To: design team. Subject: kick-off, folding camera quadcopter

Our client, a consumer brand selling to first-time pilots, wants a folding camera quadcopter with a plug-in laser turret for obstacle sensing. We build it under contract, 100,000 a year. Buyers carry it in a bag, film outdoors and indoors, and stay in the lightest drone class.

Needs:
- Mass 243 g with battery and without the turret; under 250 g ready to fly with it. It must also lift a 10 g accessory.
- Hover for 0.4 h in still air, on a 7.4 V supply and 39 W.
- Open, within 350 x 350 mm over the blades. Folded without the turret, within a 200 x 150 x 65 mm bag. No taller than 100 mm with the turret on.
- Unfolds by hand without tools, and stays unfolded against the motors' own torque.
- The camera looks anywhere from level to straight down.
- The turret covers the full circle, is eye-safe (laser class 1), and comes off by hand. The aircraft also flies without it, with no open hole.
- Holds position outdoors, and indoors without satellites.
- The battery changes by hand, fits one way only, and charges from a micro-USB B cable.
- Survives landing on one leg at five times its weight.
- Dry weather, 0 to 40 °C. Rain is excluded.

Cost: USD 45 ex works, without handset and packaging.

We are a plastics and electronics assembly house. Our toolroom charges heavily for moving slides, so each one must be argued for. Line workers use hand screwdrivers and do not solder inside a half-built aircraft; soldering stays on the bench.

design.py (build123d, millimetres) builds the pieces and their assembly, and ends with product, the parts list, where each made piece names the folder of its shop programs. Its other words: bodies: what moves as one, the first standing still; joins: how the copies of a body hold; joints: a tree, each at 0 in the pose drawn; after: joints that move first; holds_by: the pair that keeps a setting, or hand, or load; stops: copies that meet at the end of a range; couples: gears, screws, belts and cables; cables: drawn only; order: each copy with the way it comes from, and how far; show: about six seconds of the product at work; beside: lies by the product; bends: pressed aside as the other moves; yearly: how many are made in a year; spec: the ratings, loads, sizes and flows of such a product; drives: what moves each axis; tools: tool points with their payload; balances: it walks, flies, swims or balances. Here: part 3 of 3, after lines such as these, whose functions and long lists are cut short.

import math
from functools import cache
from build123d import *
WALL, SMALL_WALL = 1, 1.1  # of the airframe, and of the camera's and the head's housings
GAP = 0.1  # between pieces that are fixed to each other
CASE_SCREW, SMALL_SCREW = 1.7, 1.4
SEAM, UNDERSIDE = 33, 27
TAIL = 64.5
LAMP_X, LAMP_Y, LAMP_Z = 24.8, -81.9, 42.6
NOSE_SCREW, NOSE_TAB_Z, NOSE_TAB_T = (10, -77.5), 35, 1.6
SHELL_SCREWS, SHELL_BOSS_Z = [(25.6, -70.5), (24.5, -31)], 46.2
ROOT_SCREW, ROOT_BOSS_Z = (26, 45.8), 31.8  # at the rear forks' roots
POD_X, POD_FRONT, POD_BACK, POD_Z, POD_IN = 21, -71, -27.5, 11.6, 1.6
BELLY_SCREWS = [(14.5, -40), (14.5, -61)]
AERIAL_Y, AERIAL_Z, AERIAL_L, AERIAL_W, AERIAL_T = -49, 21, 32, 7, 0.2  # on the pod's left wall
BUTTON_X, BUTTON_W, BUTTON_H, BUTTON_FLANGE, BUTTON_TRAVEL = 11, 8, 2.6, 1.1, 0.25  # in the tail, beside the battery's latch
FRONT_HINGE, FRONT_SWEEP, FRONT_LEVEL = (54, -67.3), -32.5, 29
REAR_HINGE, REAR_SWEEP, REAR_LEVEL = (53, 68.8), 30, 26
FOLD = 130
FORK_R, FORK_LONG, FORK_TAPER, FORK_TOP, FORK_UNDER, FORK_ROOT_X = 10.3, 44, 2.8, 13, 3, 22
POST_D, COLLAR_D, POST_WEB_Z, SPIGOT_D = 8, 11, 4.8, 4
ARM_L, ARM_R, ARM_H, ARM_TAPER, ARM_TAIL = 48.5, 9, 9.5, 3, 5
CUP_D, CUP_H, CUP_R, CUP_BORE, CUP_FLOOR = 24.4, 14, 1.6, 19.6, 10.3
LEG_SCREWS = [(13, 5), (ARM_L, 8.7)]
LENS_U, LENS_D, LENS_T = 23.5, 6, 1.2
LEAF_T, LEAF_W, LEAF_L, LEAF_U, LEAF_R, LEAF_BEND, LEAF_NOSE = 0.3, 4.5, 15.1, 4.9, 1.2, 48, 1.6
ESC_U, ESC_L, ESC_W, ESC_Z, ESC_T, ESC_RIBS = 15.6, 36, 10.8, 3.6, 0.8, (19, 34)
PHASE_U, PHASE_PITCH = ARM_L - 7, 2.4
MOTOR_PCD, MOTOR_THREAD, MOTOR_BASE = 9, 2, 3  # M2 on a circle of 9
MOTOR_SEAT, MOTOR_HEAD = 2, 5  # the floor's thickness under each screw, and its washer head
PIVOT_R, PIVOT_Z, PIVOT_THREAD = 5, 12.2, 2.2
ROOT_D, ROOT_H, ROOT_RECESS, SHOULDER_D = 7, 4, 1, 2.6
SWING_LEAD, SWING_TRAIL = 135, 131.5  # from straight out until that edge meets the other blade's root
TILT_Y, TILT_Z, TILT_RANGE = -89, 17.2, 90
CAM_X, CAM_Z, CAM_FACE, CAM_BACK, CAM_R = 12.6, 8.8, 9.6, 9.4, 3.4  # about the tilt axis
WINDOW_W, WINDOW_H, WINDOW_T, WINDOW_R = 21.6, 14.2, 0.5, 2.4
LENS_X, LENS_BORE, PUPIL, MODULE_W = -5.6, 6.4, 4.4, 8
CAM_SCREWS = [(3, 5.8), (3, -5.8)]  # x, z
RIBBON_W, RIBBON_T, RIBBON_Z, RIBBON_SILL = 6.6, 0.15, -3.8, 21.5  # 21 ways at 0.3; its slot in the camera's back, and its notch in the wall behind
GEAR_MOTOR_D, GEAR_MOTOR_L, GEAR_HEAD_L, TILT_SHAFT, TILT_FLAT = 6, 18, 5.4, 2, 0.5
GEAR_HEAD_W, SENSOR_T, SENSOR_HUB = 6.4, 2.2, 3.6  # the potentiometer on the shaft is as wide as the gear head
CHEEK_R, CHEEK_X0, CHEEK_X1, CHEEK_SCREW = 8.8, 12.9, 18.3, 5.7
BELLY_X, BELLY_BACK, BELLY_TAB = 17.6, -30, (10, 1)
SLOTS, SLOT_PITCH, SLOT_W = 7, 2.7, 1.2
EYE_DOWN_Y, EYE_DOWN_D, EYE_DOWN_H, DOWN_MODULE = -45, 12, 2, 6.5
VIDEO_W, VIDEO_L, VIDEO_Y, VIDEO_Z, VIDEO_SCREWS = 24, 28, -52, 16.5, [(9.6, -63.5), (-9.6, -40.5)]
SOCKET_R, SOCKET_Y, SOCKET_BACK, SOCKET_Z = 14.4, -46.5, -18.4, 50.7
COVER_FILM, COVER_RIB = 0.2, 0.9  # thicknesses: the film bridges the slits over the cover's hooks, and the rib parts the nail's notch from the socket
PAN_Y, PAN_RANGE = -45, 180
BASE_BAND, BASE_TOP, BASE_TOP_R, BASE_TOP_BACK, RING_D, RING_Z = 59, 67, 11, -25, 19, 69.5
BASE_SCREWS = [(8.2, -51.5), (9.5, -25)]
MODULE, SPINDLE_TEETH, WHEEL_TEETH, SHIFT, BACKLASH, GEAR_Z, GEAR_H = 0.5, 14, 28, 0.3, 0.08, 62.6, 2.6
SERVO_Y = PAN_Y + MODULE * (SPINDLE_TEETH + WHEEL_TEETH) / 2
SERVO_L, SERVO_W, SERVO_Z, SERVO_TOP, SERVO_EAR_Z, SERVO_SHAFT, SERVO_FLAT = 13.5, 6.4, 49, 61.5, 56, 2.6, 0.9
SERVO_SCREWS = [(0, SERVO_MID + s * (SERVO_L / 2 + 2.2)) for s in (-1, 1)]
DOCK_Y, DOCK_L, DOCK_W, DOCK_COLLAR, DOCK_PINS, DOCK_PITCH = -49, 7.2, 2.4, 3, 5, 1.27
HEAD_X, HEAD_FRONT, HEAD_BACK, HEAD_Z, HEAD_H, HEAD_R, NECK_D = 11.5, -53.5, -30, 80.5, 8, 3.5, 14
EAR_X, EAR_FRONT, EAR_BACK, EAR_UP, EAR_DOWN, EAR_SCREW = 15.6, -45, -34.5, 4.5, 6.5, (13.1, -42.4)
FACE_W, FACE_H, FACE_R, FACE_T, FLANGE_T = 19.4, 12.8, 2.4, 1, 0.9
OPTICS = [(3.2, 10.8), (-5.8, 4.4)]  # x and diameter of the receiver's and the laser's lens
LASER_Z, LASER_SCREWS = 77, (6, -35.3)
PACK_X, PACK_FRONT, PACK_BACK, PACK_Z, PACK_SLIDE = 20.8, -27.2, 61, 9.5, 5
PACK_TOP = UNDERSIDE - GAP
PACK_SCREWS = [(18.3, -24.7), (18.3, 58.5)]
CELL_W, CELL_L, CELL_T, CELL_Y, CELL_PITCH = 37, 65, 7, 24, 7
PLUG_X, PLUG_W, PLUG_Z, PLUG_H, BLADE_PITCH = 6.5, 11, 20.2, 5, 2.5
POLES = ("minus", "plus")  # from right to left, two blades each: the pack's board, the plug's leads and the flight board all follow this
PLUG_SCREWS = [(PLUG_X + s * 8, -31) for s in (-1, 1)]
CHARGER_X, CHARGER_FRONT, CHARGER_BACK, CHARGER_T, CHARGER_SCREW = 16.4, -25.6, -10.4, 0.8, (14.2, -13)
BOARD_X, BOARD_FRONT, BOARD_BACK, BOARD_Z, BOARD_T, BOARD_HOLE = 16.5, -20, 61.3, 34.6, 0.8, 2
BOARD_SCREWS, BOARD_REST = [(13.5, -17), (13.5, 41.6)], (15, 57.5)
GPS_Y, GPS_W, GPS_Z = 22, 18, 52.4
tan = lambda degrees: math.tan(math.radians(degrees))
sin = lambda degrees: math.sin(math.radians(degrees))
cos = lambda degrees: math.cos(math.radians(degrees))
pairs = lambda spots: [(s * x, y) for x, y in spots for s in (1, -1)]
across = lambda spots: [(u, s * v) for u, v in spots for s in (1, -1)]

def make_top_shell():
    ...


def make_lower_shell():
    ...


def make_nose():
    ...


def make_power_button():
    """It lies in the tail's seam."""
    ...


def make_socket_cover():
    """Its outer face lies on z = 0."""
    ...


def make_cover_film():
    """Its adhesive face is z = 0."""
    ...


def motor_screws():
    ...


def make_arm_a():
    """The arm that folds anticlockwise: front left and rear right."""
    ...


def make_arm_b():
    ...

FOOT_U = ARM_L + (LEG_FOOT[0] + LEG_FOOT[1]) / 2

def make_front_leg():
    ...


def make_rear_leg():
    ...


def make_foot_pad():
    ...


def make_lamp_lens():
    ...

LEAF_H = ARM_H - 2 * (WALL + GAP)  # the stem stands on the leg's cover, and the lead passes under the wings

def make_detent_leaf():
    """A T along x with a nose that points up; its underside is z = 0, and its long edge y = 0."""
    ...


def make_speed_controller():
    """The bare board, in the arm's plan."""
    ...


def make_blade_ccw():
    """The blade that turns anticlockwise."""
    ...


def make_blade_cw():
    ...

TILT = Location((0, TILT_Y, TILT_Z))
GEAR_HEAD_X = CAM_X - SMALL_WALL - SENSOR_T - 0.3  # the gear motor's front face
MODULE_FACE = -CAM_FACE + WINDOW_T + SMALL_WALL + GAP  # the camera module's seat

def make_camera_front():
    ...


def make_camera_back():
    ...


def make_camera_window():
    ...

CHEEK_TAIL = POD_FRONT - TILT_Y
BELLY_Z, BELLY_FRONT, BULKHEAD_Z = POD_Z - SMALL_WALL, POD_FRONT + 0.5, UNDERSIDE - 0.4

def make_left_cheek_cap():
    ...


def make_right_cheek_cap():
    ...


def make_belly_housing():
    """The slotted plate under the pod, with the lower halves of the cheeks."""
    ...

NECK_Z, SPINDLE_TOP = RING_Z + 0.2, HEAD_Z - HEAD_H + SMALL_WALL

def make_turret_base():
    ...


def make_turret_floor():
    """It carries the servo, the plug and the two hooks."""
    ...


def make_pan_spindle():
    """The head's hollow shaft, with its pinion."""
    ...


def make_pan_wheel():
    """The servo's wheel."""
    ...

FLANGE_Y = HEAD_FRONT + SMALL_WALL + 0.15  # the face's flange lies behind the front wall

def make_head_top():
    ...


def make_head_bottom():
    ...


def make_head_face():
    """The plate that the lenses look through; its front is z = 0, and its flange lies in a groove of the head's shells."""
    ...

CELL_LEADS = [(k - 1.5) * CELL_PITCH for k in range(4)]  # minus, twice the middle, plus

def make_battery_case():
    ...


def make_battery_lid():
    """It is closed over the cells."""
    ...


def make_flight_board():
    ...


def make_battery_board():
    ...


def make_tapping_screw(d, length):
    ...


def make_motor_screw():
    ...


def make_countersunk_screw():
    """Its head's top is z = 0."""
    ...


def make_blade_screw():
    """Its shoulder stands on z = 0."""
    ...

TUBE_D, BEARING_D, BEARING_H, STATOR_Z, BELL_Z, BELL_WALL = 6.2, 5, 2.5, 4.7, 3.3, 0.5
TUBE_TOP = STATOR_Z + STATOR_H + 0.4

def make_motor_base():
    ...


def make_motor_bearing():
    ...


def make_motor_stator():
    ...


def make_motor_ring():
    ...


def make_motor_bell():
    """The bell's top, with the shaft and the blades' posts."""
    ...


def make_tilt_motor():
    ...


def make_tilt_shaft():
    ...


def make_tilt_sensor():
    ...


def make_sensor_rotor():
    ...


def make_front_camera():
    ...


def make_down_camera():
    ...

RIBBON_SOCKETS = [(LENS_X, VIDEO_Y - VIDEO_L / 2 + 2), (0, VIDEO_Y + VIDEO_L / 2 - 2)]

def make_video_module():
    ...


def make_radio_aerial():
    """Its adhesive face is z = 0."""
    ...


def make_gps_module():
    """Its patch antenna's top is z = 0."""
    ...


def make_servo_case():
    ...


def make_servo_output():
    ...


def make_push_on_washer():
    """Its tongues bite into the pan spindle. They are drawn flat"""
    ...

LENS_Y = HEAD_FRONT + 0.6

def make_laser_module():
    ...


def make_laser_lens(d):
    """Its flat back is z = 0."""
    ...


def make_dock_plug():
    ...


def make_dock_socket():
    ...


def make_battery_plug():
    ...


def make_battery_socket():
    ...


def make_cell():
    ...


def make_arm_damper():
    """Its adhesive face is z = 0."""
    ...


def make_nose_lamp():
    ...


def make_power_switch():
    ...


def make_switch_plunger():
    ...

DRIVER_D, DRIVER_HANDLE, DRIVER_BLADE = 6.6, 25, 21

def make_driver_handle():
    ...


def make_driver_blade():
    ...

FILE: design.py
# ---------------------------------------------------------------- places
class Arm:
    """One corner of the aircraft. hand: 1 if it folds anticlockwise; rotor and blades: their angles as it stands."""

    def __init__(self, number, name, side, front, rotor, blades):
        (x, y), sweep, self.level = (FRONT_HINGE, FRONT_SWEEP, FRONT_LEVEL) if front else (REAR_HINGE, REAR_SWEEP, REAR_LEVEL)
        self.number, self.name, self.side, self.front, self.blades = number, name, side, front, blades
        self.hand = side if front else -side
        heading = sweep if side > 0 else 180 - sweep
        self.place = Location((side * x, y, self.level), heading)
        self.motor = self.place * Location((ARM_L, 0, CUP_FLOOR))
        self.rotor = Location(self.motor.position, rotor)
        self.pivots = [self.rotor * Location((0, 0, PIVOT_Z), 180 * k) * Location((PIVOT_R, 0, 0), fold) for k, fold in enumerate(blades)]
        self.swing = (-SWING_LEAD, SWING_TRAIL) if self.hand > 0 else (-SWING_TRAIL, SWING_LEAD)
        self.stowed = {f"{name} rotor": (heading + 90 - rotor + 180) % 360 - 180, f"{name} blade 1": 90 - blades[0], f"{name} blade 2": -90 - blades[1]}  # both blades lie over the arm
        twin = (number - 1) % 2 + 1
        self.arm = f"Arm {'A' if self.hand > 0 else 'B'}-{twin}"
        self.leg = f"{'Front' if front else 'Rear'} leg-{1 if self.hand > 0 else 2}"
        self.blade_copies = [f"Blade {'CW' if self.hand > 0 else 'CCW'}-{2 * twin - 1 + k}" for k in range(2)]

    def copies(self, piece, each=1):
        return [f"{piece}-{(self.number - 1) * each + k + 1}" for k in range(each)]

    def point(self, u, v, z):
        """A point of the arm; +v is the side that it folds to."""
        return list((self.place * Location((u, self.hand * v, z))).position)

    def way(self, u, v, z):
        return [b - a for a, b in zip(self.point(0, 0, 0), self.point(u, v, z))]


ARMS = [
    Arm(1, "front left", 1, True, -50, (39, -100)),
    Arm(2, "rear right", -1, False, 10, (70, -60)),
    Arm(3, "front right", -1, True, 2, (85, 68)),
    Arm(4, "rear left", 1, False, 92, (21, -119)),
]
UP, DOWN, FORE, AFT, LEFT, RIGHT = [0, 0, 1], [0, 0, -1], [0, -1, 0], [0, 1, 0], [1, 0, 0], [-1, 0, 0]
above = lambda at, z: Location((*at, z))
below = lambda at, z: Location((*at, z), (180, 0, 0))
ahead = lambda x, y, z: Location((x, y, z), (90, 0, 0))
behind = lambda x, y, z: Location((x, y, z), (-90, 0, 0))
COVER_PLACE = Location((8.9, -111, COVER_FILM), 4) * Location((0, -SOCKET_BACK, 0))
DRIVER_PLACE = Location((-26.5, -133.3, DRIVER_D / 2), 2.5) * Location((0, 0, 0), (90, 0, 0))
POD_LEAN = math.degrees(math.atan(POD_IN / (UNDERSIDE + 0.5 + WALL - POD_Z)))  # of the pod's walls, inside
AERIAL_X = POD_X - POD_IN - WALL + (AERIAL_Z - POD_Z - WALL) * tan(POD_LEAN)
CELL_Z = [PACK_Z + WALL + CELL_T / 2 + k * CELL_T for k in range(2)]

# Where the leads meet the boards
ARM_SOCKETS, ARM_WAYS = [(11.8, -7), (11.8, 52)], (-3, -1, 1)  # Pico-Lock 2.0, mouths outward, front and rear on each side; plus, minus and throttle from its middle
ESC_PADS_U, ESC_PAD_PITCH = ESC_U + 1.5, 2.6
SUPPLY_Y, SUPPLY_PITCH = -17.4, 2 * BLADE_PITCH
SUPPLY_WAYS = [(pole, (k - 0.5) * SUPPLY_PITCH) for k, pole in enumerate(POLES)]  # pole, and x from the middle of the plug and of the flight board
LAMP_SOCKET, TILT_SOCKET, VIDEO_SOCKET, DOCK_SOCKET, GPS_SOCKET = (7.6, -17), (-10.6, 3.2), (-1.6, 3.2), (6.6, 3.2), (0, 44)  # JST SH, upright
TILT_WAYS = ("TILT_A", "-", "+3V3", "TILT_ANGLE", "GND", "-", "TILT_B")  # seven, as no other plug has; the two empty ones part the motor's cores from the potentiometer's
AERIAL_SOCKET = (-13.3, 24.4)  # U.FL
SOCKET_H, SOCKET_PITCH, LAMP_PITCH = 3.1, 1, 2.5
DOCK_WAYS = {"red": "+5V", "black": "GND", "yellow": "SERVO", "white": "LASER_TX", "green": "LASER_RX"}  # from right to left, on the board and in the turret's plug
CELL_PADS_Y = CHARGER_BACK - 1.8
PLUG_PINS_Y = PACK_FRONT + 6

if __name__ == "__main__":
    arm_a, arm_b, front_leg, rear_leg, pad, lens, leaf, esc = make_arm_a(), make_arm_b(), make_front_leg(), make_rear_leg(), make_foot_pad(), make_lamp_lens(), make_detent_leaf(), make_speed_controller()
    base, bearing, stator, ring, bell = make_motor_base(), make_motor_bearing(), make_motor_stator(), make_motor_ring(), make_motor_bell()
    blade_cw, blade_ccw, blade_screw, motor_screw, sunk_screw = make_blade_cw(), make_blade_ccw(), make_blade_screw(), make_motor_screw(), make_countersunk_screw()
    shell_screw, board_screw = make_tapping_screw(CASE_SCREW, 6), make_tapping_screw(CASE_SCREW, 5)
    ear_screw, long_screw, short_screw = (make_tapping_screw(SMALL_SCREW, length) for length in (6, 5, 4))
    lamp, cell, damper = make_nose_lamp(), make_cell(), make_arm_damper()
    assembly = Compound(children=[
        Location() * make_lower_shell(),  # Lower shell-1
        Location() * make_top_shell(),  # Top shell-1
        Location() * make_nose(),  # Nose-1
        *[ahead(x, LAMP_Y, z) * lamp for x, z in pairs([(LAMP_X, LAMP_Z)])],  # Nose lamp
        Location() * make_power_button(),  # Power button-1
        above((0, 0), BOARD_Z) * make_flight_board(),  # Flight board-1
        above((BUTTON_X, 0), 0) * make_power_switch(),  # Power switch-1
        above((BUTTON_X, 0), 0) * make_switch_plunger(),  # Switch plunger-1
        above((0, GPS_Y), GPS_Z) * make_gps_module(),  # Satellite receiver-1
        above((0, DOCK_Y), SOCKET_Z) * make_dock_socket(),  # Turret socket-1
        Location() * make_battery_plug(),  # Battery plug-1
        Plane((AERIAL_X, AERIAL_Y, AERIAL_Z), AFT, (-cos(POD_LEAN), 0, sin(POD_LEAN))).location * make_radio_aerial(),  # Radio aerial-1
        *[a.place * Location((0, 0, POST_WEB_Z - WALL), (180, 0, 0)) * shell_screw for a in ARMS],  # Shell screw
        *[below(at, SHELL_BOSS_Z - WALL) * shell_screw for at in pairs(SHELL_SCREWS)],  # Shell screw
        *[below(at, ROOT_BOSS_Z - WALL) * shell_screw for at in pairs([ROOT_SCREW])],  # Shell screw
        *[above(at, BOARD_Z + BOARD_T) * board_screw for at in pairs(BOARD_SCREWS)],  # Board screw
        *[above(at, NOSE_TAB_Z + NOSE_TAB_T) * board_screw for at in pairs([NOSE_SCREW])],  # Board screw
        *[a.place * Location((0, 0, FORK_TOP - WALL)) * damper for a in ARMS],  # Arm damper
        *[a.place * arm_a for a in ARMS if a.hand > 0],  # Arm A
        *[a.place * arm_b for a in ARMS if a.hand < 0],  # Arm B
        *[a.place * front_leg for a in ARMS if a.front],  # Front leg
        *[a.place * rear_leg for a in ARMS if not a.front],  # Rear leg
        *[a.place * Location((FOOT_U, 0, -a.level)) * pad for a in ARMS],  # Foot pad
        *[a.place * Location((LENS_U, 0, 0)) * lens for a in ARMS],  # Lamp lens
        *[a.place * Plane((LEAF_U + LEAF_T / 2, 0, WALL + GAP + LEAF_H), AFT, RIGHT).location * leaf for a in ARMS],  # Detent leaf
        *[a.place * Location((0, 0, ESC_Z)) * esc for a in ARMS],  # Speed controller
        *[a.motor * base for a in ARMS],  # Motor base
        *[a.motor * Location((0, 0, z)) * bearing for a in ARMS for z in (0, TUBE_TOP - BEARING_H)],  # Motor bearing
        *[a.motor * stator for a in ARMS],  # Motor stator
        *[a.rotor * ring for a in ARMS],  # Motor ring
        *[a.rotor * bell for a in ARMS],  # Motor bell
        *[a.place * below(at, CUP_FLOOR - MOTOR_SEAT) * motor_screw for a in ARMS for at in motor_screws()],  # Motor screw
        *[pivot * blade_cw for a in ARMS if a.hand > 0 for pivot in a.pivots],  # Blade CW
        *[pivot * blade_ccw for a in ARMS if a.hand < 0 for pivot in a.pivots],  # Blade CCW
        *[pivot * blade_screw for a in ARMS for pivot in a.pivots],  # Blade screw
        *[a.place * below(at, 0) * sunk_screw for a in ARMS for at in across(LEG_SCREWS)],  # Countersunk screw
        *[below(at, BELLY_Z) * sunk_screw for at in pairs(BELLY_SCREWS)],  # Countersunk screw
        *[below(at, SOCKET_Z) * sunk_screw for at in pairs(BASE_SCREWS)],  # Countersunk screw
        *[above(at, PACK_TOP) * sunk_screw for at in pairs(PACK_SCREWS)],  # Countersunk screw
        Location() * make_belly_housing(),  # Belly housing-1
        TILT * make_left_cheek_cap(),  # Left cheek cap-1
        TILT * make_right_cheek_cap(),  # Right cheek cap-1
        above((0, 0), VIDEO_Z) * make_video_module(),  # Video module-1
        below((0, EYE_DOWN_Y), BELLY_Z - EYE_DOWN_H + SMALL_WALL) * make_down_camera(),  # Down camera-1
        TILT * make_camera_front(),  # Camera front-1
        TILT * make_camera_back(),  # Camera back-1
        TILT * ahead(0, WINDOW_T - CAM_FACE, 0) * make_camera_window(),  # Camera window-1
        TILT * ahead(LENS_X, MODULE_FACE, 0) * make_front_camera(),  # Front camera-1
        TILT * make_tilt_motor(),  # Tilt motor-1
        TILT * make_tilt_shaft(),  # Tilt shaft-1
        TILT * make_tilt_sensor(),  # Tilt sensor-1
        TILT * make_sensor_rotor(),  # Sensor rotor-1
        *[TILT * behind(x, SMALL_WALL + 0.3, z) * long_screw for x, z in CAM_SCREWS],  # Housing screw
        *[TILT * above(at, 2) * long_screw for at in pairs([((CHEEK_X0 + CHEEK_X1) / 2, -CHEEK_SCREW)])],  # Housing screw
        *[above(at, HEAD_Z + EAR_UP - 1.5) * ear_screw for at in pairs([EAR_SCREW])],  # Ear screw
        *[above(at, PLUG_Z + 1) * short_screw for at in PLUG_SCREWS],  # Module screw
        *[above(at, VIDEO_Z + 0.8) * short_screw for at in VIDEO_SCREWS],  # Module screw
        *[above(at, SERVO_EAR_Z + 1) * short_screw for at in SERVO_SCREWS],  # Module screw
        *[above(at, PLUG_Z) * short_screw for at in pairs([CHARGER_SCREW])],  # Module screw
        *[above(at, LASER_Z + 0.8) * short_screw for at in pairs([LASER_SCREWS])],  # Module screw
        Location() * make_turret_base(),  # Turret base-1
        Location() * make_turret_floor(),  # Turret floor-1
        above((0, DOCK_Y), SOCKET_Z) * make_dock_plug(),  # Turret plug-1
        Location() * make_servo_case(),  # Pan servo-1
        above((0, SERVO_Y), 0) * make_servo_output(),  # Servo output-1
        above((0, SERVO_Y), GEAR_Z) * make_pan_wheel(),  # Pan wheel-1
        above((0, PAN_Y), GEAR_Z) * make_pan_spindle(),  # Pan spindle-1
        Location() * make_head_bottom(),  # Head bottom-1
        above((0, PAN_Y), SPINDLE_TOP) * make_push_on_washer(),  # Push-on washer-1
        Location() * make_head_top(),  # Head top-1
        ahead(0, FLANGE_Y - FACE_T, HEAD_Z) * make_head_face(),  # Head face-1
        Location() * make_laser_module(),  # Laser module-1
        ahead(OPTICS[0][0], LENS_Y + 1.2, HEAD_Z) * make_laser_lens(OPTICS[0][1] - 0.1),  # Receiver lens-1
        ahead(OPTICS[1][0], LENS_Y + 1.2, HEAD_Z) * make_laser_lens(OPTICS[1][1] - 0.1),  # Emitter lens-1
        Location() * make_battery_case(),  # Battery case-1
        Location() * make_battery_lid(),  # Battery lid-1
        *[above((0, CELL_Y), z) * cell for z in CELL_Z],  # Cell
        above((0, 0), PLUG_Z - CHARGER_T) * make_battery_board(),  # Battery board-1
        Location() * make_battery_socket(),  # Battery socket-1
        COVER_PLACE * make_socket_cover(),  # Socket cover-1
        COVER_PLACE * make_cover_film(),  # Cover film-1
        DRIVER_PLACE * make_driver_handle(),  # Screwdriver handle-1
        DRIVER_PLACE * make_driver_blade(),  # Screwdriver blade-1
    ])


# ---------------------------------------------------------------- the product
ORANGE, BLACK, FILTER = "#f2441c plastic", "#17181b plastic", "#4a4d52 plastic"
MOTOR = "brushless outrunner motor 1503, 2150 KV, 7.4 V 25 W, shaft 2"
TILT_DRIVE = "coreless gear motor 6 mm, planetary 700:1, 5 V 0.4 W, 0.025 N m"
TILT_SENSOR = "hollow-shaft position potentiometer 6.4 x 6.4 x 2.2, 10 k, 300 deg, for a 2 mm D-shaft"
SERVO = "sub-micro servo 2 g, 180 deg, 5 V 0.5 W, 0.015 N m"
LASER = "laser range module, class 1, 5 V 0.3 W"
SWITCH = "side-push tact switch 3.5 x 2.9, 12 V 50 mA"
DRIVER = "kit screwdriver 2 x 46"

made = lambda folder, material, finish, **more: {"folder": folder, "material": material, "finish": finish, **more}
bought = lambda name, material, finish, grams, **more: {"bought": name, "material": material, "finish": finish, "grams": grams, **more}
thread = lambda male, d, pitch, x, y, z0, z1: {"male": male, "d": d, "pitch": pitch, "from": [x, y, z0], "to": [x, y, z1]}
numbers = lambda piece, first, last: [f"{piece}-{k}" for k in range(first, last + 1)]
put = lambda copies, way=None, travel=12: {"put": [copies] if isinstance(copies, str) else copies, **({"from": way, "travel": travel} if way else {})}
group = lambda name, *steps: {"group": name, "steps": list(steps)}
stator_of = lambda a: [*a.copies("Motor base"), *a.copies("Motor stator"), *a.copies("Motor bearing", 2)]
bell_of = lambda a: [*a.copies("Motor bell"), *a.copies("Motor ring")]


def arm_steps(a):
    return [
        group(f"{a.name} leg", put(a.leg), put(a.copies("Lamp lens"), UP), put(a.copies("Foot pad"), DOWN)),
        group(f"{a.name} arm", put(a.arm), put(stator_of(a) + bell_of(a), UP, 16), put(a.copies("Motor screw", 3), DOWN, 15), put(a.copies("Detent leaf"), DOWN),
              put(a.copies("Speed controller"), DOWN), put(f"@{a.name} leg", DOWN), put(a.copies("Countersunk screw", 4), DOWN, 35)),
    ]


def lead(d, colour, body, *points):
    """points: (x, y, z), or ((x, y, z), direction); a name among them changes the body that carries those after it."""
    through = []
    for p in points:
        if isinstance(p, str):
            body = p
        else:
            through.append([body, list(p)] if len(p) == 3 else [body, list(p[0]), list(p[1])])
    return {"d": d, "finish": f"{colour} rubber", "through": through}

BOARD_TOP = BOARD_Z + BOARD_T
PLUG_TOP = BOARD_TOP + SOCKET_H
cores = lambda pitch, *colours: [(colour, (k - (len(colours) - 1) / 2) * pitch) for k, colour in enumerate(colours)]


# The arm's cores: colour, diameter, radius round the hub, height
ARM_CORES = [("red", 1.3, 6, 3.1), ("black", 1.3, 6, 1.75), ("white", 0.7, 7, 2.4)]
# Their slack, as points and directions: a bow in the body for a front arm (x, y, z), and in the fork for a rear one (u, v, z)
FRONT_BOW = [((24, -17, 36.5), FORE), ((18.5, -31, 35), (-0.6, -1, -0.1)), ((9, -50, 33), FORE), ((20, -58, 32), (1, 0, 0))]
REAR_BOW = [((-29.5, 3.8, 9.3), (0.5, 1, -0.1)), ((-21.2, 8.7, 2.3), (0.8, -0.7, -1)), ((-18.8, -2.3, 0.2), (0.3, -1, 0.2))]


def arm_leads(a):
    """Three cores pass the hub's outer side, under the detent leaf. Folding winds 14 to 16 of them onto the hub, at a radius of 6 to 7, out of 16 to 19 of slack in their bow.
    Three phases rise through the cup's floor."""
    leads, middle = [], ARM_CORES[-1][3]
    for k, ((colour, d, r, z), way) in enumerate(zip(ARM_CORES, ARM_WAYS)):
        out, rise, pad = r - ARM_CORES[0][2], z - middle, a.hand * (k - 1) * ESC_PAD_PITCH
        if a.front:
            bow = [((a.side * (x - out), y - out / 2, w + rise), (a.side * i, *rest)) for (x, y, w), (i, *rest) in FRONT_BOW]
        else:
            bow = [(a.point(u, v - out, w + rise), a.way(*heading)) for (u, v, w), heading in REAR_BOW]
        plug = (a.side * BOARD_X, ARM_SOCKETS[not a.front][1] + a.side * way, BOARD_TOP + 1), (a.side, 0, 0)
        leads.append(lead(d, colour, "frame", plug, *bow, (a.point(-6, -r, z), a.way(1, 0, 0)), f"{a.name} arm", (a.point(0, -r, z), a.way(1, 0, 0)), (a.point(LEAF_U, 0.9 - r, z), a.way(1, 0.4, 0.1)),
                          (a.point(ESC_U - 3.5, pad / 2 - 0.8, ESC_Z + 1.8 + rise / 3 + 1.8 * out), a.way(1, 0.3 + pad / 8, 0.15)), (a.point(ESC_PADS_U, pad, ESC_Z + ESC_T), a.way(1, pad / 12, -0.6))))
    phases = [lead(1.3, "black", f"{a.name} arm", (a.point(PHASE_U, k * PHASE_PITCH, ESC_Z + ESC_T), UP), (a.point(PHASE_U, k * PHASE_PITCH, CUP_FLOOR + STATOR_Z), UP)) for k in (-1, 0, 1)]
    return leads + phases


def plugged(socket, k):
    return (socket[0] + k, socket[1], PLUG_TOP), DOWN


def tilt_lead(colour, k):
    """The outer two cores feed the motor and the inner three its potentiometer; they lie one over another through the right trunnion."""
    at = lambda x, y: (x, TILT_Y + y, TILT_Z + 0.6 * k)
    if abs(k) > SOCKET_PITCH:
        way, inside = k + math.copysign(SOCKET_PITCH, k), [(at(GEAR_HEAD_X - GEAR_MOTOR_L, 0), RIGHT)]
    else:
        way, inside = k, [(at(GEAR_HEAD_X + SENSOR_T / 2, GEAR_HEAD_W / 2), AFT), (at(7.4, 5.7), RIGHT), (at(-7, 4.6), (-1, -0.1, 0)), (at(-10.4, 2.4), (-0.8, -1, 0))]
    return lead(0.5, colour, "camera", *inside, (at(-13.4, 0.9), RIGHT), "frame", (at(-16.2, 3.8), AFT), (at(-15.6, CHEEK_TAIL), AFT), ((k / 2 - 14, -56, 22 + k / 2), (0.2, 1, 0.5)),
                ((k - 11, -32, 37), (0, 1, 0.8)), ((TILT_SOCKET[0] + k - 1.5, -6, PLUG_TOP + 6), AFT), plugged(TILT_SOCKET, way))


DOCK_X = dict(cores(DOCK_PITCH, *DOCK_WAYS))
RIBBON_EDGES = (RIBBON_T - RIBBON_W) / 2, (RIBBON_W - RIBBON_T) / 2
VIDEO_TOP = VIDEO_Z + 2.4

# Rails: the pack gives 7.4 V through a 25 A fuse, its protector (which opens above 50 A), the blade connector (20 A) and two 20 AWG leads to the flight board:
#   5 A in hover, 14 A at full throttle, 20 A in a run-up. There the main switch, a P-channel transistor under an on/off controller, feeds all that follows.
#   7.4 V, 3.4 A (4.8 A in a run-up) to each speed controller by its arm's three-core lead (plus, minus, throttle); three phase wires to its motor; the arm's lamp is on it.
#   5 V, 1.5 A from the step-down converter: video module (three cores), pan servo and laser (turret lead, five cores), receiver (six cores), nose lamps (two wires each), the tilt motor's H-bridge.
#   3.3 V, 0.3 A from the regulator: processor, gyro, barometer, radio with its amplifier (coaxial lead to the dipole), and the tilt potentiometer (three of the tilt lead's five cores).
# A press of the power button turns the main switch on; held for 1.5 s it cuts the drives, whatever the processor does. Off, the aircraft draws 6 uA. There are no brakes.
CABLES = [
    *(cable for a in ARMS for cable in arm_leads(a)),
    *(lead(1.8, {"plus": "red", "minus": "black"}[pole], "frame", ((PLUG_X + k, POD_BACK - 6, PLUG_Z + PLUG_H / 2), FORE), ((PLUG_X / 2 + k, POD_BACK - 15.5, 32), (-0.3, 0, 1)), ((k, POD_BACK - 2, BOARD_TOP + 5), (-0.1, 1, 0)),
           ((k, SUPPLY_Y, BOARD_TOP), (0, 0.7, -1))) for pole, k in SUPPLY_WAYS),
    *(lead(0.6, colour, "frame", ((s * LAMP_X + k * LAMP_PITCH, LAMP_Y + 4, LAMP_Z), AFT), ((s * 19.5 + k, -73.8 + s * k / 2, LAMP_Z), (-s, 0.5, 0)), ((s * 8 + k, -58, 42), AFT), ((s * LAMP_SOCKET[0] + k, -22, PLUG_TOP + 4), AFT),
           plugged((s * LAMP_SOCKET[0], LAMP_SOCKET[1]), k)) for s in (1, -1) for colour, k in cores(SOCKET_PITCH, "red", "black")),
    *(lead(0.8, colour, "frame", ((k - 9, -48, VIDEO_Z + 0.8), UP), ((k - 6, -42, 36), (0, 0.7, 1)), ((k - 4, -12, PLUG_TOP + 6), AFT), plugged(VIDEO_SOCKET, k)) for colour, k in cores(SOCKET_PITCH, "red", "black", "white")),
    # the top shell's two leads have loops, over 100 long, so that it can lie beside the body while they are plugged in
    *(lead(0.6, colour, "frame", ((DOCK_X[colour], DOCK_Y, SOCKET_Z - 4.4), DOWN), ((k, DOCK_Y - 4, 43), FORE), ((k, -72, 43), FORE), ((k, -75, 40), DOWN), ((k, -72, 37), AFT), ((k + 1, -38, 44), (0, 1, 0.1)),
           ((DOCK_SOCKET[0] + k, -4, PLUG_TOP + 6), AFT), plugged(DOCK_SOCKET, k)) for colour, k in cores(SOCKET_PITCH, *DOCK_WAYS)),
    *(lead(0.6, colour, "frame", *(((k, y, z), way) for y, z, way in ((GPS_Y + 6.5, GPS_Z - 3.7, AFT), (54, 49, AFT), (57.5, 45.5, DOWN), (54, 42, FORE), (GPS_Y, 45.5, FORE), (GPS_Y - 3, 42.5, DOWN), (GPS_Y, 39.5, AFT), (GPS_SOCKET[1] - 3, PLUG_TOP + 3, AFT))),
           plugged(GPS_SOCKET, k)) for colour, k in cores(SOCKET_PITCH, "red", "black", "white", "green", "yellow", "blue")),
    lead(0.8, "grey", "frame", ((*AERIAL_SOCKET, BOARD_TOP + 1.6), FORE), ((-8, 6, 46), (0.5, -1, 0.3)), ((13, -18, 45), (0.3, -1, -0.5)), ((14, -28, 31), (0.1, -0.6, -1)), ((AERIAL_X - 2, -38, AERIAL_Z + 2), (0.3, -1, -0.4)),
         ((AERIAL_X - AERIAL_T - 0.4, AERIAL_Y, AERIAL_Z), FORE)),  # the radio's coaxial lead
    lead(0.7, "white", "frame", ((-3 * SLOT_PITCH, VIDEO_Y + VIDEO_L / 2, VIDEO_Z + 0.4), (0, 1, -1)), ((-3 * SLOT_PITCH, BELLY_BACK - 6.7, POD_Z + 1), DOWN), ((-3 * SLOT_PITCH, BELLY_BACK - 6.7, BELLY_Z - 6), DOWN)),  # video aerial
    *(lead(RIBBON_T, "#c8781e", "frame", ((k, EYE_DOWN_Y + DOWN_MODULE / 2, POD_Z + 1), AFT), ((k, -36, 16.4), UP), ((k, -38, VIDEO_TOP + 2), FORE), ((k, RIBBON_SOCKETS[1][1], VIDEO_TOP), DOWN)) for k in RIBBON_EDGES),
    # the front ribbon leaves by the camera's back, and bends about the tilt axis only: its loop is 22 long, and looking down takes 18
    *(lead(RIBBON_T, "#c8781e", "camera", *(((LENS_X + k, TILT_Y + y, TILT_Z + RIBBON_Z), AFT) for y in (MODULE_FACE + 4, CAM_BACK)), "frame",
           *(((LENS_X + k, y, z), way) for y, z, way in ((-73, 16, UP), (-76, 21.5, UP), (BELLY_FRONT, RIBBON_SILL + 2.5, AFT), (RIBBON_SOCKETS[0][1], VIDEO_TOP, DOWN)))) for k in RIBBON_EDGES),
    *(tilt_lead(colour, k) for colour, k in cores(SOCKET_PITCH, "red", "orange", "white", "black", "blue")),
    # in the turret, the laser's and the servo's cores start at the plug's pins of their colours
    *(lead(0.45, colour, "frame", ((DOCK_X[colour], DOCK_Y - 0.3, SOCKET_Z + 2.4), UP), ((k, PAN_Y + j, GEAR_Z - 0.5), UP), "head", ((k, PAN_Y + j, SPINDLE_TOP), UP), ((k, PAN_Y + j, LASER_Z), UP))
      for colour, k, j in (("red", -0.5, 0), ("black", 0, 0.5), ("white", 0, -0.5), ("green", 0.5, 0))),
    *(lead(0.6, colour, "frame", ((DOCK_X[colour], DOCK_Y + 0.3, SOCKET_Z + 2.4), (0, 0.6, 1)), ((-5, -43.5, 56.5 + k), (-1, 1, 0)), ((-7.5, -38.5, 56 + k), AFT), ((-SERVO_W / 2, -34, 54.5 + k), LEFT)) for colour, k in cores(0.65, "red", "black", "yellow")),
    *(lead(1.8, colour, "frame", ((x, CELL_Y - CELL_L / 2, CELL_Z[0] - 0.2), (0, -1, 0.6)), ((x, CELL_PADS_Y, PLUG_Z - CHARGER_T), (0, -0.2, 1))) for colour, x in zip(("black", "white"), CELL_LEADS[:2])),
    *(lead(1.8, colour, "frame", ((x, CELL_Y - CELL_L / 2, CELL_Z[1] + 2.5), (0, -1, -0.45)), ((x, CELL_PADS_Y, PLUG_Z), (0, -0.6, -1))) for colour, x in zip(("white", "red"), CELL_LEADS[2:])),
]

CAMERA = ["Camera front-1", "Camera back-1", "Camera window-1", "Front camera-1", "Tilt motor-1", "Tilt sensor-1", *numbers("Housing screw", 1, 2)]
OPTICS_UNIT = ["Laser module-1", "Receiver lens-1", "Emitter lens-1"]
HEAD = ["Pan spindle-1", "Push-on washer-1", "Head bottom-1", "Head top-1", "Head face-1", *OPTICS_UNIT, *numbers("Ear screw", 1, 2), *numbers("Module screw", 9, 10)]
spun = lambda turns: {f"{a.name} rotor": -a.hand * 360 * turns for a in ARMS}

product = {
    "name": "Folding camera quadcopter with laser turret",
    "yearly": 100000,
    "pieces": {
        "Lower shell": made("lower_shell", "ABS", ORANGE),
        "Top shell": made("top_shell", "ABS", ORANGE),
        "Nose": made("nose", "ABS", ORANGE),
        "Power button": made("power_button", "ABS", ORANGE),
        "Socket cover": made("socket_cover", "ABS", ORANGE),
        "Arm A": made("arm_a", "ABS", ORANGE),
        "Arm B": made("arm_b", "ABS", ORANGE),
        "Front leg": made("front_leg", "ABS", ORANGE),
        "Rear leg": made("rear_leg", "ABS", ORANGE),
        "Foot pad": made("foot_pad", "rubber", "black rubber"),
        "Lamp lens": made("lamp_lens", "PC", "clear"),
        "Detent leaf": made("detent_leaf", "stainless spring steel 301", "stainless steel", flexible=True),
        "Blade CW": made("blade_cw", "PA6-GF30", "#26282d plastic"),
        "Blade CCW": made("blade_ccw", "PA6-GF30", "#26282d plastic"),
        "Belly housing": made("belly_housing", "ABS", BLACK),
        "Left cheek cap": made("left_cheek_cap", "ABS", BLACK),
        "Right cheek cap": made("right_cheek_cap", "ABS", BLACK),
        "Camera front": made("camera_front", "ABS", BLACK),
        "Camera back": made("camera_back", "ABS", BLACK),
        "Camera window": made("camera_window", "PC", "#0b0b0d plastic"),
        "Turret base": made("turret_base", "ABS", BLACK),
        "Turret floor": made("turret_floor", "ABS", BLACK),
        "Pan wheel": made("pan_wheel", "PA6", "white plastic"),
        "Pan spindle": made("pan_spindle", "acetal (POM)", "white plastic"),
        "Head bottom": made("head_bottom", "ABS", BLACK),
        "Head top": made("head_top", "ABS", BLACK),
        "Head face": made("head_face", "ABS", "#0b0b0d plastic"),
        "Battery case": made("battery_case", "ABS", ORANGE),
        "Battery lid": made("battery_lid", "ABS", ORANGE),
        "Flight board": made("flight_board", "FR4", "green plastic"),
        "Speed controller": made("speed_controller", "FR4", "green plastic"),
        "Battery board": made("battery_board", "FR4", "green plastic"),
        "Motor base": bought(MOTOR, "aluminium", "black anodised", 1, threads=[thread(False, MOTOR_THREAD, 0.4, u - ARM_L, v, 0, MOTOR_BASE) for u, v in motor_screws()]),
        "Motor bearing": bought(MOTOR, "bearing steel", "steel", 0.2),
        "Motor stator": bought(MOTOR, "copper on silicon steel", "copper", 3.6),
        "Motor ring": bought(MOTOR, "steel and magnets", "chrome", 2.4),
        "Motor bell": bought(MOTOR, "aluminium and steel", "black anodised", 1.1, threads=[thread(False, MOTOR_THREAD, 0.4, s * PIVOT_R, 0, PIVOT_Z, PIVOT_Z - PIVOT_THREAD - 0.5) for s in (1, -1)]),
        "Tilt motor": bought(TILT_DRIVE, "steel", "steel", 1.3),
        "Tilt shaft": bought(TILT_DRIVE, "steel", "steel", 0.2),
        "Tilt sensor": bought(TILT_SENSOR, "PA6", BLACK, 0.1),
        "Sensor rotor": bought(TILT_SENSOR, "acetal (POM)", "white plastic", 0.02),
        "Pan servo": bought(SERVO, "PA6", BLACK, 1.9),
        "Servo output": bought(SERVO, "acetal (POM)", "white plastic", 0.1),
        "Laser module": bought(LASER, "PC", BLACK, 2.2),
        "Receiver lens": bought(LASER, "acrylic", FILTER, 0.15),
        "Emitter lens": bought(LASER, "acrylic", FILTER, 0.03),
        "Front camera": bought("camera module 8 x 8, 1080p, 108 deg, 3.3 V 0.2 W", "PC", "#554a52 plastic", 0.5),
        "Down camera": bought("camera module 6.5 x 6.5, 720p, 120 deg, 3.3 V 0.15 W", "PC", "#3a3438 plastic", 0.3),
        "Video module": bought("Wi-Fi video module 5 GHz, 5 V 1.5 W", "FR4", "tin", 3),
        "Satellite receiver": bought("satellite receiver 18 x 18 with patch antenna and compass, 5 V 0.2 W", "ceramic", "#c9b79a plastic", 4.5),
        "Radio aerial": bought("self-adhesive flexible dipole 2.4 GHz, 32 x 7, 2 dBi, with coaxial lead and U.FL plug", "PET", BLACK, 0.3),
        "Nose lamp": {"bought": "LED 3", "finish": "clear"},
        "Power switch": bought(SWITCH, "PA6", BLACK, 0.05),
        "Switch plunger": bought(SWITCH, "PA6", BLACK, 0.01),
        "Turret plug": bought("pin header 5 pins, pitch 1.27, 1 A", "PA6", BLACK, 0.1),
        "Turret socket": bought("socket strip 5 pins, pitch 1.27, 1 A", "PA6", BLACK, 0.15),
        "Battery plug": bought("blade connector plug, 4 blades, pitch 2.5, 10 A a blade", "PA6", BLACK, 0.9),
        "Battery socket": bought("blade connector socket, 4 ways, pitch 2.5, 10 A a blade", "PA6", BLACK, 0.8),
        "Cell": bought("lithium polymer pouch cell 703765, 3.7 V, 2200 mAh, 10 C", "aluminium foil", "aluminium", 35),
        "Shell screw": {"bought": "TAPPING 1.7x6"},
        "Board screw": {"bought": "TAPPING 1.7x5"},
        "Ear screw": {"bought": "TAPPING 1.4x6", "finish": "blackened steel"},
        "Housing screw": {"bought": "TAPPING 1.4x5", "finish": "blackened steel"},
        "Module screw": {"bought": "TAPPING 1.4x4"},
        "Motor screw": bought("washer-head screw M2 x 5, head 5, cross recess, with dry nylon locking patch", "steel", "zinc steel", 0.22,  # 0.05 N m puts 8 MPa on its pad; no liquid locker, which cracks ABS
                              threads=[thread(True, MOTOR_THREAD, 0.4, 0, 0, 0, -MOTOR_SEAT - MOTOR_BASE)]),
        "Countersunk screw": bought("countersunk thread-forming screw 1.4 x 4, cross recess", "steel", "zinc steel", 0.05, threads=[thread(True, SMALL_SCREW, -0.45, 0, 0, -0.6, -4)]),
        "Blade screw": bought("shoulder screw M2, shoulder 2.6 x 3.15, cross recess, with locking patch", "steel", "nickel", 0.25, threads=[thread(True, MOTOR_THREAD, 0.4, 0, 0, 0, -PIVOT_THREAD)]),
        "Push-on washer": bought("push-on retaining clip for 5 mm shafts, 9 x 0.25", "spring steel", "blackened steel", 0.08),
        "Arm damper": bought("self-adhesive microcellular foam washer 11.2 x 15.5 x 3", "polyurethane foam", "black foam", 0.08),
        "Cover film": bought("self-adhesive polycarbonate film 0.2, cut to the socket cover's outline", "PC", ORANGE, 0.3),
        "Screwdriver handle": bought(DRIVER, "acrylic", "#1b8fd6 plastic", 1),
        "Screwdriver blade": bought(DRIVER, "steel", "chrome", 0.8),
    },
    "bodies": {
        "frame": ["Lower shell-1"],
        **{f"{a.name} arm": [a.arm, a.leg, *stator_of(a), *(a.copies(p)[0] for p in ("Foot pad", "Lamp lens", "Detent leaf", "Speed controller")), *a.copies("Motor screw", 3), *a.copies("Countersunk screw", 4)] for a in ARMS},
        **{f"{a.name} bell": [*bell_of(a), *a.copies("Blade screw", 2)] for a in ARMS},
        **{f"{a.name} blade {k + 1}": [a.blade_copies[k]] for a in ARMS for k in range(2)},
        "camera": CAMERA,
        "head": HEAD,
        "pan wheel": ["Pan wheel-1", "Servo output-1"],
        "button": ["Power button-1", "Switch plunger-1"],
    },
    "joins": [
        *([a.copies("Foot pad")[0], a.leg, "press"] for a in ARMS),
        *([a.copies("Lamp lens")[0], a.leg, "glue"] for a in ARMS),
        *([lamp, "Nose-1", "glue"] for lamp in numbers("Nose lamp", 1, 2)),
        *([damper, "Top shell-1", "glue"] for damper in numbers("Arm damper", 1, 4)),
        ["Power switch-1", "Flight board-1", "solder"],
        ["Satellite receiver-1", "Top shell-1", "glue"],
        ["Radio aerial-1", "Lower shell-1", "glue"],
        ["Turret socket-1", "Top shell-1", "glue"],
        ["Down camera-1", "Belly housing-1", "glue"],
        ["Front camera-1", "Camera front-1", "glue"],
        ["Camera window-1", "Camera front-1", "glue"],
        ["Turret plug-1", "Turret floor-1", "glue"],
        ["Cover film-1", "Socket cover-1", "glue"],
        ["Turret floor-1", "Top shell-1", "snap"],  # the turret pulls out by hand, and the cover takes its place
        ["Pan wheel-1", "Servo output-1", "press"],  # a push fit: the flat drives it, and the base's roof keeps it on
        ["Pan spindle-1", "Head bottom-1", "press"],  # a push fit: the flat drives it, between the shoulder and the push-on washer
        ["Push-on washer-1", "Pan spindle-1", "clamp"],
        ["Cell-1", "Battery case-1", "glue"],  # the cells lie on double-sided tape
        ["Cell-2", "Cell-1", "glue"],
        ["Battery socket-1", "Battery board-1", "solder"],
        ["Battery lid-1", "Lower shell-1", "snap"],  # the pack is no fixed piece: a thumb lifts the latch, and the hand slides it back and takes it off
    ],
    "joints": [
        *({"name": f"{a.name} fold", "type": "hinge", "on": "frame", "moves": f"{a.name} arm", "at": a.point(0, 0, ARM_H / 2), "axis": [0, 0, a.hand], "range": [0, FOLD], "after": a.stowed,
           "holds_by": [a.copies("Detent leaf")[0], "Lower shell-1"]} for a in ARMS),
        *({"name": f"{a.name} rotor", "type": "hinge", "on": f"{a.name} arm", "moves": f"{a.name} bell", "at": a.point(ARM_L, 0, CUP_FLOOR + STATOR_Z), "axis": UP} for a in ARMS),
        *({"name": f"{a.name} blade {k + 1}", "type": "hinge", "on": f"{a.name} bell", "moves": f"{a.name} blade {k + 1}", "at": list(a.pivots[k].position + Vector(0, 0, ROOT_H / 2)), "axis": UP,
           "range": [end - a.blades[k] for end in a.swing], "after": {f"{a.name} blade {2 - k}": -a.blades[1 - k]}, "holds_by": "load"} for a in ARMS for k in range(2)),
        {"name": "tilt", "type": "hinge", "on": "frame", "moves": "camera", "at": [0, TILT_Y, TILT_Z], "axis": LEFT, "range": [0, TILT_RANGE]},
        {"name": "pan", "type": "hinge", "on": "frame", "moves": "head", "at": [0, PAN_Y, BASE_TOP], "axis": UP, "range": [-PAN_RANGE, PAN_RANGE]},
        {"name": "pan servo", "type": "hinge", "on": "frame", "moves": "pan wheel", "at": [0, SERVO_Y, SERVO_TOP - 1], "axis": UP},  # it turns 180 degrees, as the pan's range gives
        {"name": "power", "type": "slide", "on": "frame", "moves": "button", "at": [BUTTON_X, TAIL, SEAM], "axis": FORE, "range": [0, BUTTON_TRAVEL], "holds_by": "hand"},  # the switch's own spring returns it
    ],
    "stops": [
        *({"joint": f"{a.name} fold", "at": end, "between": [a.arm, "Lower shell-1"]} for a in ARMS for end in (0, FOLD)),
        {"joint": "tilt", "at": 0, "between": ["Camera back-1", "Belly housing-1"]},
        {"joint": "tilt", "at": TILT_RANGE, "between": ["Camera back-1", "Left cheek cap-1"]},
    ],
    "couples": [{"follows": "pan servo", "drive": "pan", "ratio": -SPINDLE_TEETH / WHEEL_TEETH, "between": ["Pan wheel-1", "Pan spindle-1"]}],
    "bends": [[a.copies("Detent leaf")[0], "Lower shell-1"] for a in ARMS],
    "drives": [
        *({"joint": f"{a.name} rotor", "by": [*a.copies("Motor stator"), *a.copies("Motor ring")], "rated": 0.012, "peak": 0.02, "speed": 72000} for a in ARMS),  # 130 g of thrust at 12,000 rpm
        {"joint": "tilt", "by": ["Tilt shaft-1", "Tilt motor-1"], "rated": 0.008, "peak": 0.025, "speed": 45},
        {"joint": "pan", "by": ["Pan servo-1", "Servo output-1"], "rated": 0.003, "peak": 0.007, "speed": 360},
    ],
    "tools": [{"on": "Lower shell-1", "at": [0, 0, UNDERSIDE], "payload_kg": 0.01}],
    "balances": True,
    "beside": ["Socket cover-1", "Cover film-1", "Screwdriver handle-1", "Screwdriver blade-1"],
    "cables": CABLES,
    "order": [
        *(step for a in ARMS for step in arm_steps(a)),
        group("nose", put("Nose-1"), put(numbers("Nose lamp", 1, 2), AFT)),
        group("board", put("Flight board-1"), put(["Power switch-1", "Switch plunger-1"], DOWN)),
        group("tilt drive", put(["Tilt motor-1", "Tilt shaft-1"]), put(["Tilt sensor-1", "Sensor rotor-1"], LEFT)),
        group("camera", put("Camera front-1"), put("Front camera-1", AFT), put("@tilt drive", AFT), put("Camera back-1", AFT), put(numbers("Housing screw", 1, 2), AFT, 15), put("Camera window-1", FORE)),
        group("belly", put("Belly housing-1"), put("Down camera-1", UP), put("Video module-1", UP), put(numbers("Module screw", 3, 4), UP), put("@camera", UP, 20),
              put(["Left cheek cap-1", "Right cheek cap-1"], UP), put(numbers("Housing screw", 3, 4), UP)),
        group("top", put("Top shell-1"), put("Satellite receiver-1", DOWN, 25), put("Turret socket-1", DOWN, 25), put(numbers("Arm damper", 1, 4), DOWN, 15)),
        group("optics", put(OPTICS_UNIT), put("Head face-1", FORE)),
        group("turret drive", put("Turret floor-1"), put("Turret plug-1", UP), put(["Pan servo-1", "Servo output-1"], UP, 15), put(numbers("Module screw", 5, 6), UP), put("Pan wheel-1", UP)),
        group("turret", put("Turret base-1"), put("Pan spindle-1", DOWN, 25), put("Head bottom-1", UP), put("Push-on washer-1", UP), put("@optics", UP, 15), put(numbers("Module screw", 9, 10), UP), put("Head top-1", UP),
              put(numbers("Ear screw", 1, 2), UP), put("@turret drive", DOWN, 20), put(numbers("Countersunk screw", 21, 24), DOWN)),
        group("charger", put("Battery board-1"), put("Battery socket-1", UP)),
        group("battery", put("Battery case-1"), put("Cell-1", UP, 20), put("Cell-2", UP), put("@charger", UP), put(numbers("Module screw", 7, 8), UP), put("Battery lid-1", UP), put(numbers("Countersunk screw", 25, 28), UP)),
        group("cover", put("Socket cover-1"), put("Cover film-1", DOWN)),
        put("Lower shell-1"),
        {"put": ["Radio aerial-1"], "path": [[-4, 0, 0], [0, 0, 25]]},
        put("@nose", FORE, 25),
        put(numbers("Board screw", 5, 6), UP, 20),
        put("@board", UP),
        put(numbers("Board screw", 1, 4), UP),
        put("Battery plug-1", UP, 25),  # it hangs on the board's two leads
        put(numbers("Module screw", 1, 2), UP, 25),
        put("Power button-1", UP),
        put("@belly", DOWN, 25),
        put(numbers("Countersunk screw", 17, 20), DOWN),
        *(put(f"@{a.name} arm", UP, 15) for a in ARMS),
        put("@top", UP, 30),
        put(numbers("Shell screw", 1, 10), DOWN, 20),
        put("@turret", UP),
        put([copy for a in ARMS for copy in a.blade_copies], UP),
        put(numbers("Blade screw", 1, 8), UP),
        {"put": ["@battery"], "path": [[0, PACK_SLIDE, 0], [0, 0, -25]]},
        put("@cover", UP),
        put(["Screwdriver handle-1", "Screwdriver blade-1"], UP),
    ],
    "show": [
        {"move": {joint: value for a in ARMS for joint, value in a.stowed.items()}, "seconds": 0.5},
        {"move": {f"{a.name} fold": FOLD for a in ARMS}, "seconds": 0.8},
        {"move": {f"{a.name} fold": 0 for a in ARMS}, "seconds": 0.8},
        {"move": {"power": BUTTON_TRAVEL}, "seconds": 0.15},
        {"light": True, "seconds": 0.1},
        {"move": {"power": 0}, "seconds": 0.15},
        {"move": {f"{a.name} blade {k + 1}": -a.blades[k] for a in ARMS for k in range(2)}, "seconds": 0.5},
        {"move": {**spun(3), "pan": PAN_RANGE, "tilt": TILT_RANGE}, "seconds": 1.2, "steady": True},
        {"move": {**spun(7), "pan": -PAN_RANGE, "tilt": TILT_RANGE / 2}, "seconds": 1.6, "steady": True},
        {"move": {**spun(9), "pan": 0, "tilt": 0}, "seconds": 0.8, "steady": True},
    ],
    "spec": {"grams": 243, "volts": 7.4, "watts": 39, "run_hours": 0.4},
}
